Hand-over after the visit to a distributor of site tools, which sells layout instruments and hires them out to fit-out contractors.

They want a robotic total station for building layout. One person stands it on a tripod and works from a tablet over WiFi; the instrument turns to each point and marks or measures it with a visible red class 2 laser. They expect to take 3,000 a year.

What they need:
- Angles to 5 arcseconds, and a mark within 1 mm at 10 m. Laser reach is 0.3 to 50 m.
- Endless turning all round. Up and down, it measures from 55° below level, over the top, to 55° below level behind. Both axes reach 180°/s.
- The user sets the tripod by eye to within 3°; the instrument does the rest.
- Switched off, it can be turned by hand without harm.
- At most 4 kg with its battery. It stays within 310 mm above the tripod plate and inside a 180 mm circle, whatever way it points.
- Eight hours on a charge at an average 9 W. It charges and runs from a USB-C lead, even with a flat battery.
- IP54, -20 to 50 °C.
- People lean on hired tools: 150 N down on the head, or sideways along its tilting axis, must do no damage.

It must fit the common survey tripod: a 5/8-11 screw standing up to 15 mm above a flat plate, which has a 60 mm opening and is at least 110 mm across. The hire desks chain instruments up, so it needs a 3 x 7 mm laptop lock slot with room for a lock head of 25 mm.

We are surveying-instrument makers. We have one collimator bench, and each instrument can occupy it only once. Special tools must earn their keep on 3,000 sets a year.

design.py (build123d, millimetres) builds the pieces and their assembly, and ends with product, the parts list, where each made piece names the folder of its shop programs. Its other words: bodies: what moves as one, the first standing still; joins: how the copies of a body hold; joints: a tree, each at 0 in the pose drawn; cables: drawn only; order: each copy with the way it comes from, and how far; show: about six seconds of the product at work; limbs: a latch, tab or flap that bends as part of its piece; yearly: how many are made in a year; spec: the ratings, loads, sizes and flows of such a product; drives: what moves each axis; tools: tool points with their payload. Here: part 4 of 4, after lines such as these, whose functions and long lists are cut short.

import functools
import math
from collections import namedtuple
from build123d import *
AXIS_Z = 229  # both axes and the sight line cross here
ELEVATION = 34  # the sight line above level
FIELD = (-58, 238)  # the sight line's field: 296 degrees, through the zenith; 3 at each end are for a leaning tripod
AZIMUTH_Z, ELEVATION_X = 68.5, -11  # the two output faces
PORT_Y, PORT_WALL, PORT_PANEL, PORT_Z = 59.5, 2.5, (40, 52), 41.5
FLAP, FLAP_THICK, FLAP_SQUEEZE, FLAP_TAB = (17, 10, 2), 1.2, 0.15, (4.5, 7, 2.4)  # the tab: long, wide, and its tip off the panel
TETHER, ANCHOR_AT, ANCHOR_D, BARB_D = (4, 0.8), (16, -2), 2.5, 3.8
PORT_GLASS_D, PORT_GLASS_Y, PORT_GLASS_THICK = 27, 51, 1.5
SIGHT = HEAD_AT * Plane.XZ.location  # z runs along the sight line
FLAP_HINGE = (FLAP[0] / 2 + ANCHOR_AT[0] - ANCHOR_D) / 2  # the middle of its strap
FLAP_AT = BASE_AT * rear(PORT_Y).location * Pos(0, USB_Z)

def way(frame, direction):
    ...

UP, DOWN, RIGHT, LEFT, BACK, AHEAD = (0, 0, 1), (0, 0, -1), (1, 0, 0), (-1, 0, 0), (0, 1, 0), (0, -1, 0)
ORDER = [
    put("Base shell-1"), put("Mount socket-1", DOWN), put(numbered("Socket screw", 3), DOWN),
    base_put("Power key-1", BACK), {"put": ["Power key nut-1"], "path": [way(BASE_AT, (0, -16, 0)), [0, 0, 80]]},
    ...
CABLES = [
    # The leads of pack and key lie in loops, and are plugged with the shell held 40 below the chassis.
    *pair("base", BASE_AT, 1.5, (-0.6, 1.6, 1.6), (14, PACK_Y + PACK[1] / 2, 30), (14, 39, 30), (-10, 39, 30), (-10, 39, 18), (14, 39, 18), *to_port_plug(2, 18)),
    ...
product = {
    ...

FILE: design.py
    "joints": [
        {"name": "azimuth", "type": "hinge", "on": "base", "moves": "arm", "at": [0, 0, AZIMUTH_Z], "axis": [0, 0, 1]},
        # The range is the controller's measuring field; the head has no stops, and goes all round by hand
        {"name": "elevation", "type": "hinge", "on": "arm", "moves": "head", "at": [ELEVATION_X, 0, AXIS_Z], "axis": [-1, 0, 0], "range": [a - ELEVATION for a in FIELD]}],
    "limbs": [{"name": "port flap", "of": "Port flap-1", "box": [[-FLAP[0], -FLAP[1], -2 * PORT_WALL], [FLAP_HINGE, FLAP[1], 2 * PORT_WALL]],
               "at": list((FLAP_AT * Pos(FLAP_HINGE, 0, TETHER[1])).position), "axis": way(FLAP_AT, (0, 1, 0)), "range": [0, 110]}],
    # Direct drives. The peak is what the drivers' 2 A give.
    "drives": [{"joint": joint, "by": [f"Stator stack-{k}", f"Motor rotor-{k}"], "rated": 0.5, "peak": 0.58, "speed": 180, "brake": False}
               for k, joint in ((1, "azimuth"), (2, "elevation"))],
    "tools": [{"on": "Objective window-1", "at": list((SIGHT * Pos(0, 0, PORT_GLASS_Y + PORT_GLASS_THICK)).position), "payload_kg": 0}],
    "cables": CABLES,
    "order": ORDER,
    "show": [{"move": {"azimuth": 60, "elevation": -ELEVATION}, "seconds": 0.8}, {"light": True, "seconds": 0.4},
             {"move": {"azimuth": -50, "elevation": -75}, "seconds": 1}, {"move": {"azimuth": 20, "elevation": 30}, "seconds": 1},
             {"move": {"azimuth": 200, "elevation": 130}, "seconds": 1.4}, {"move": {"azimuth": 0, "elevation": 0}, "seconds": 1.6}],
    # The mass is an estimate. The loads are a hand that leans on the head, and one that pushes it along its axis.
    "spec": {"grams": 3600, "size": [None, None, 302], "volts": 14.4, "watts": 9, "ip": 54, "run_hours": 8, "mates": [["Mount socket-1", "5/8-11"]],
             "loads": [{"on": "Head shell-1", "newtons": 150, "way": list(direction)} for direction in (DOWN, LEFT)]}}
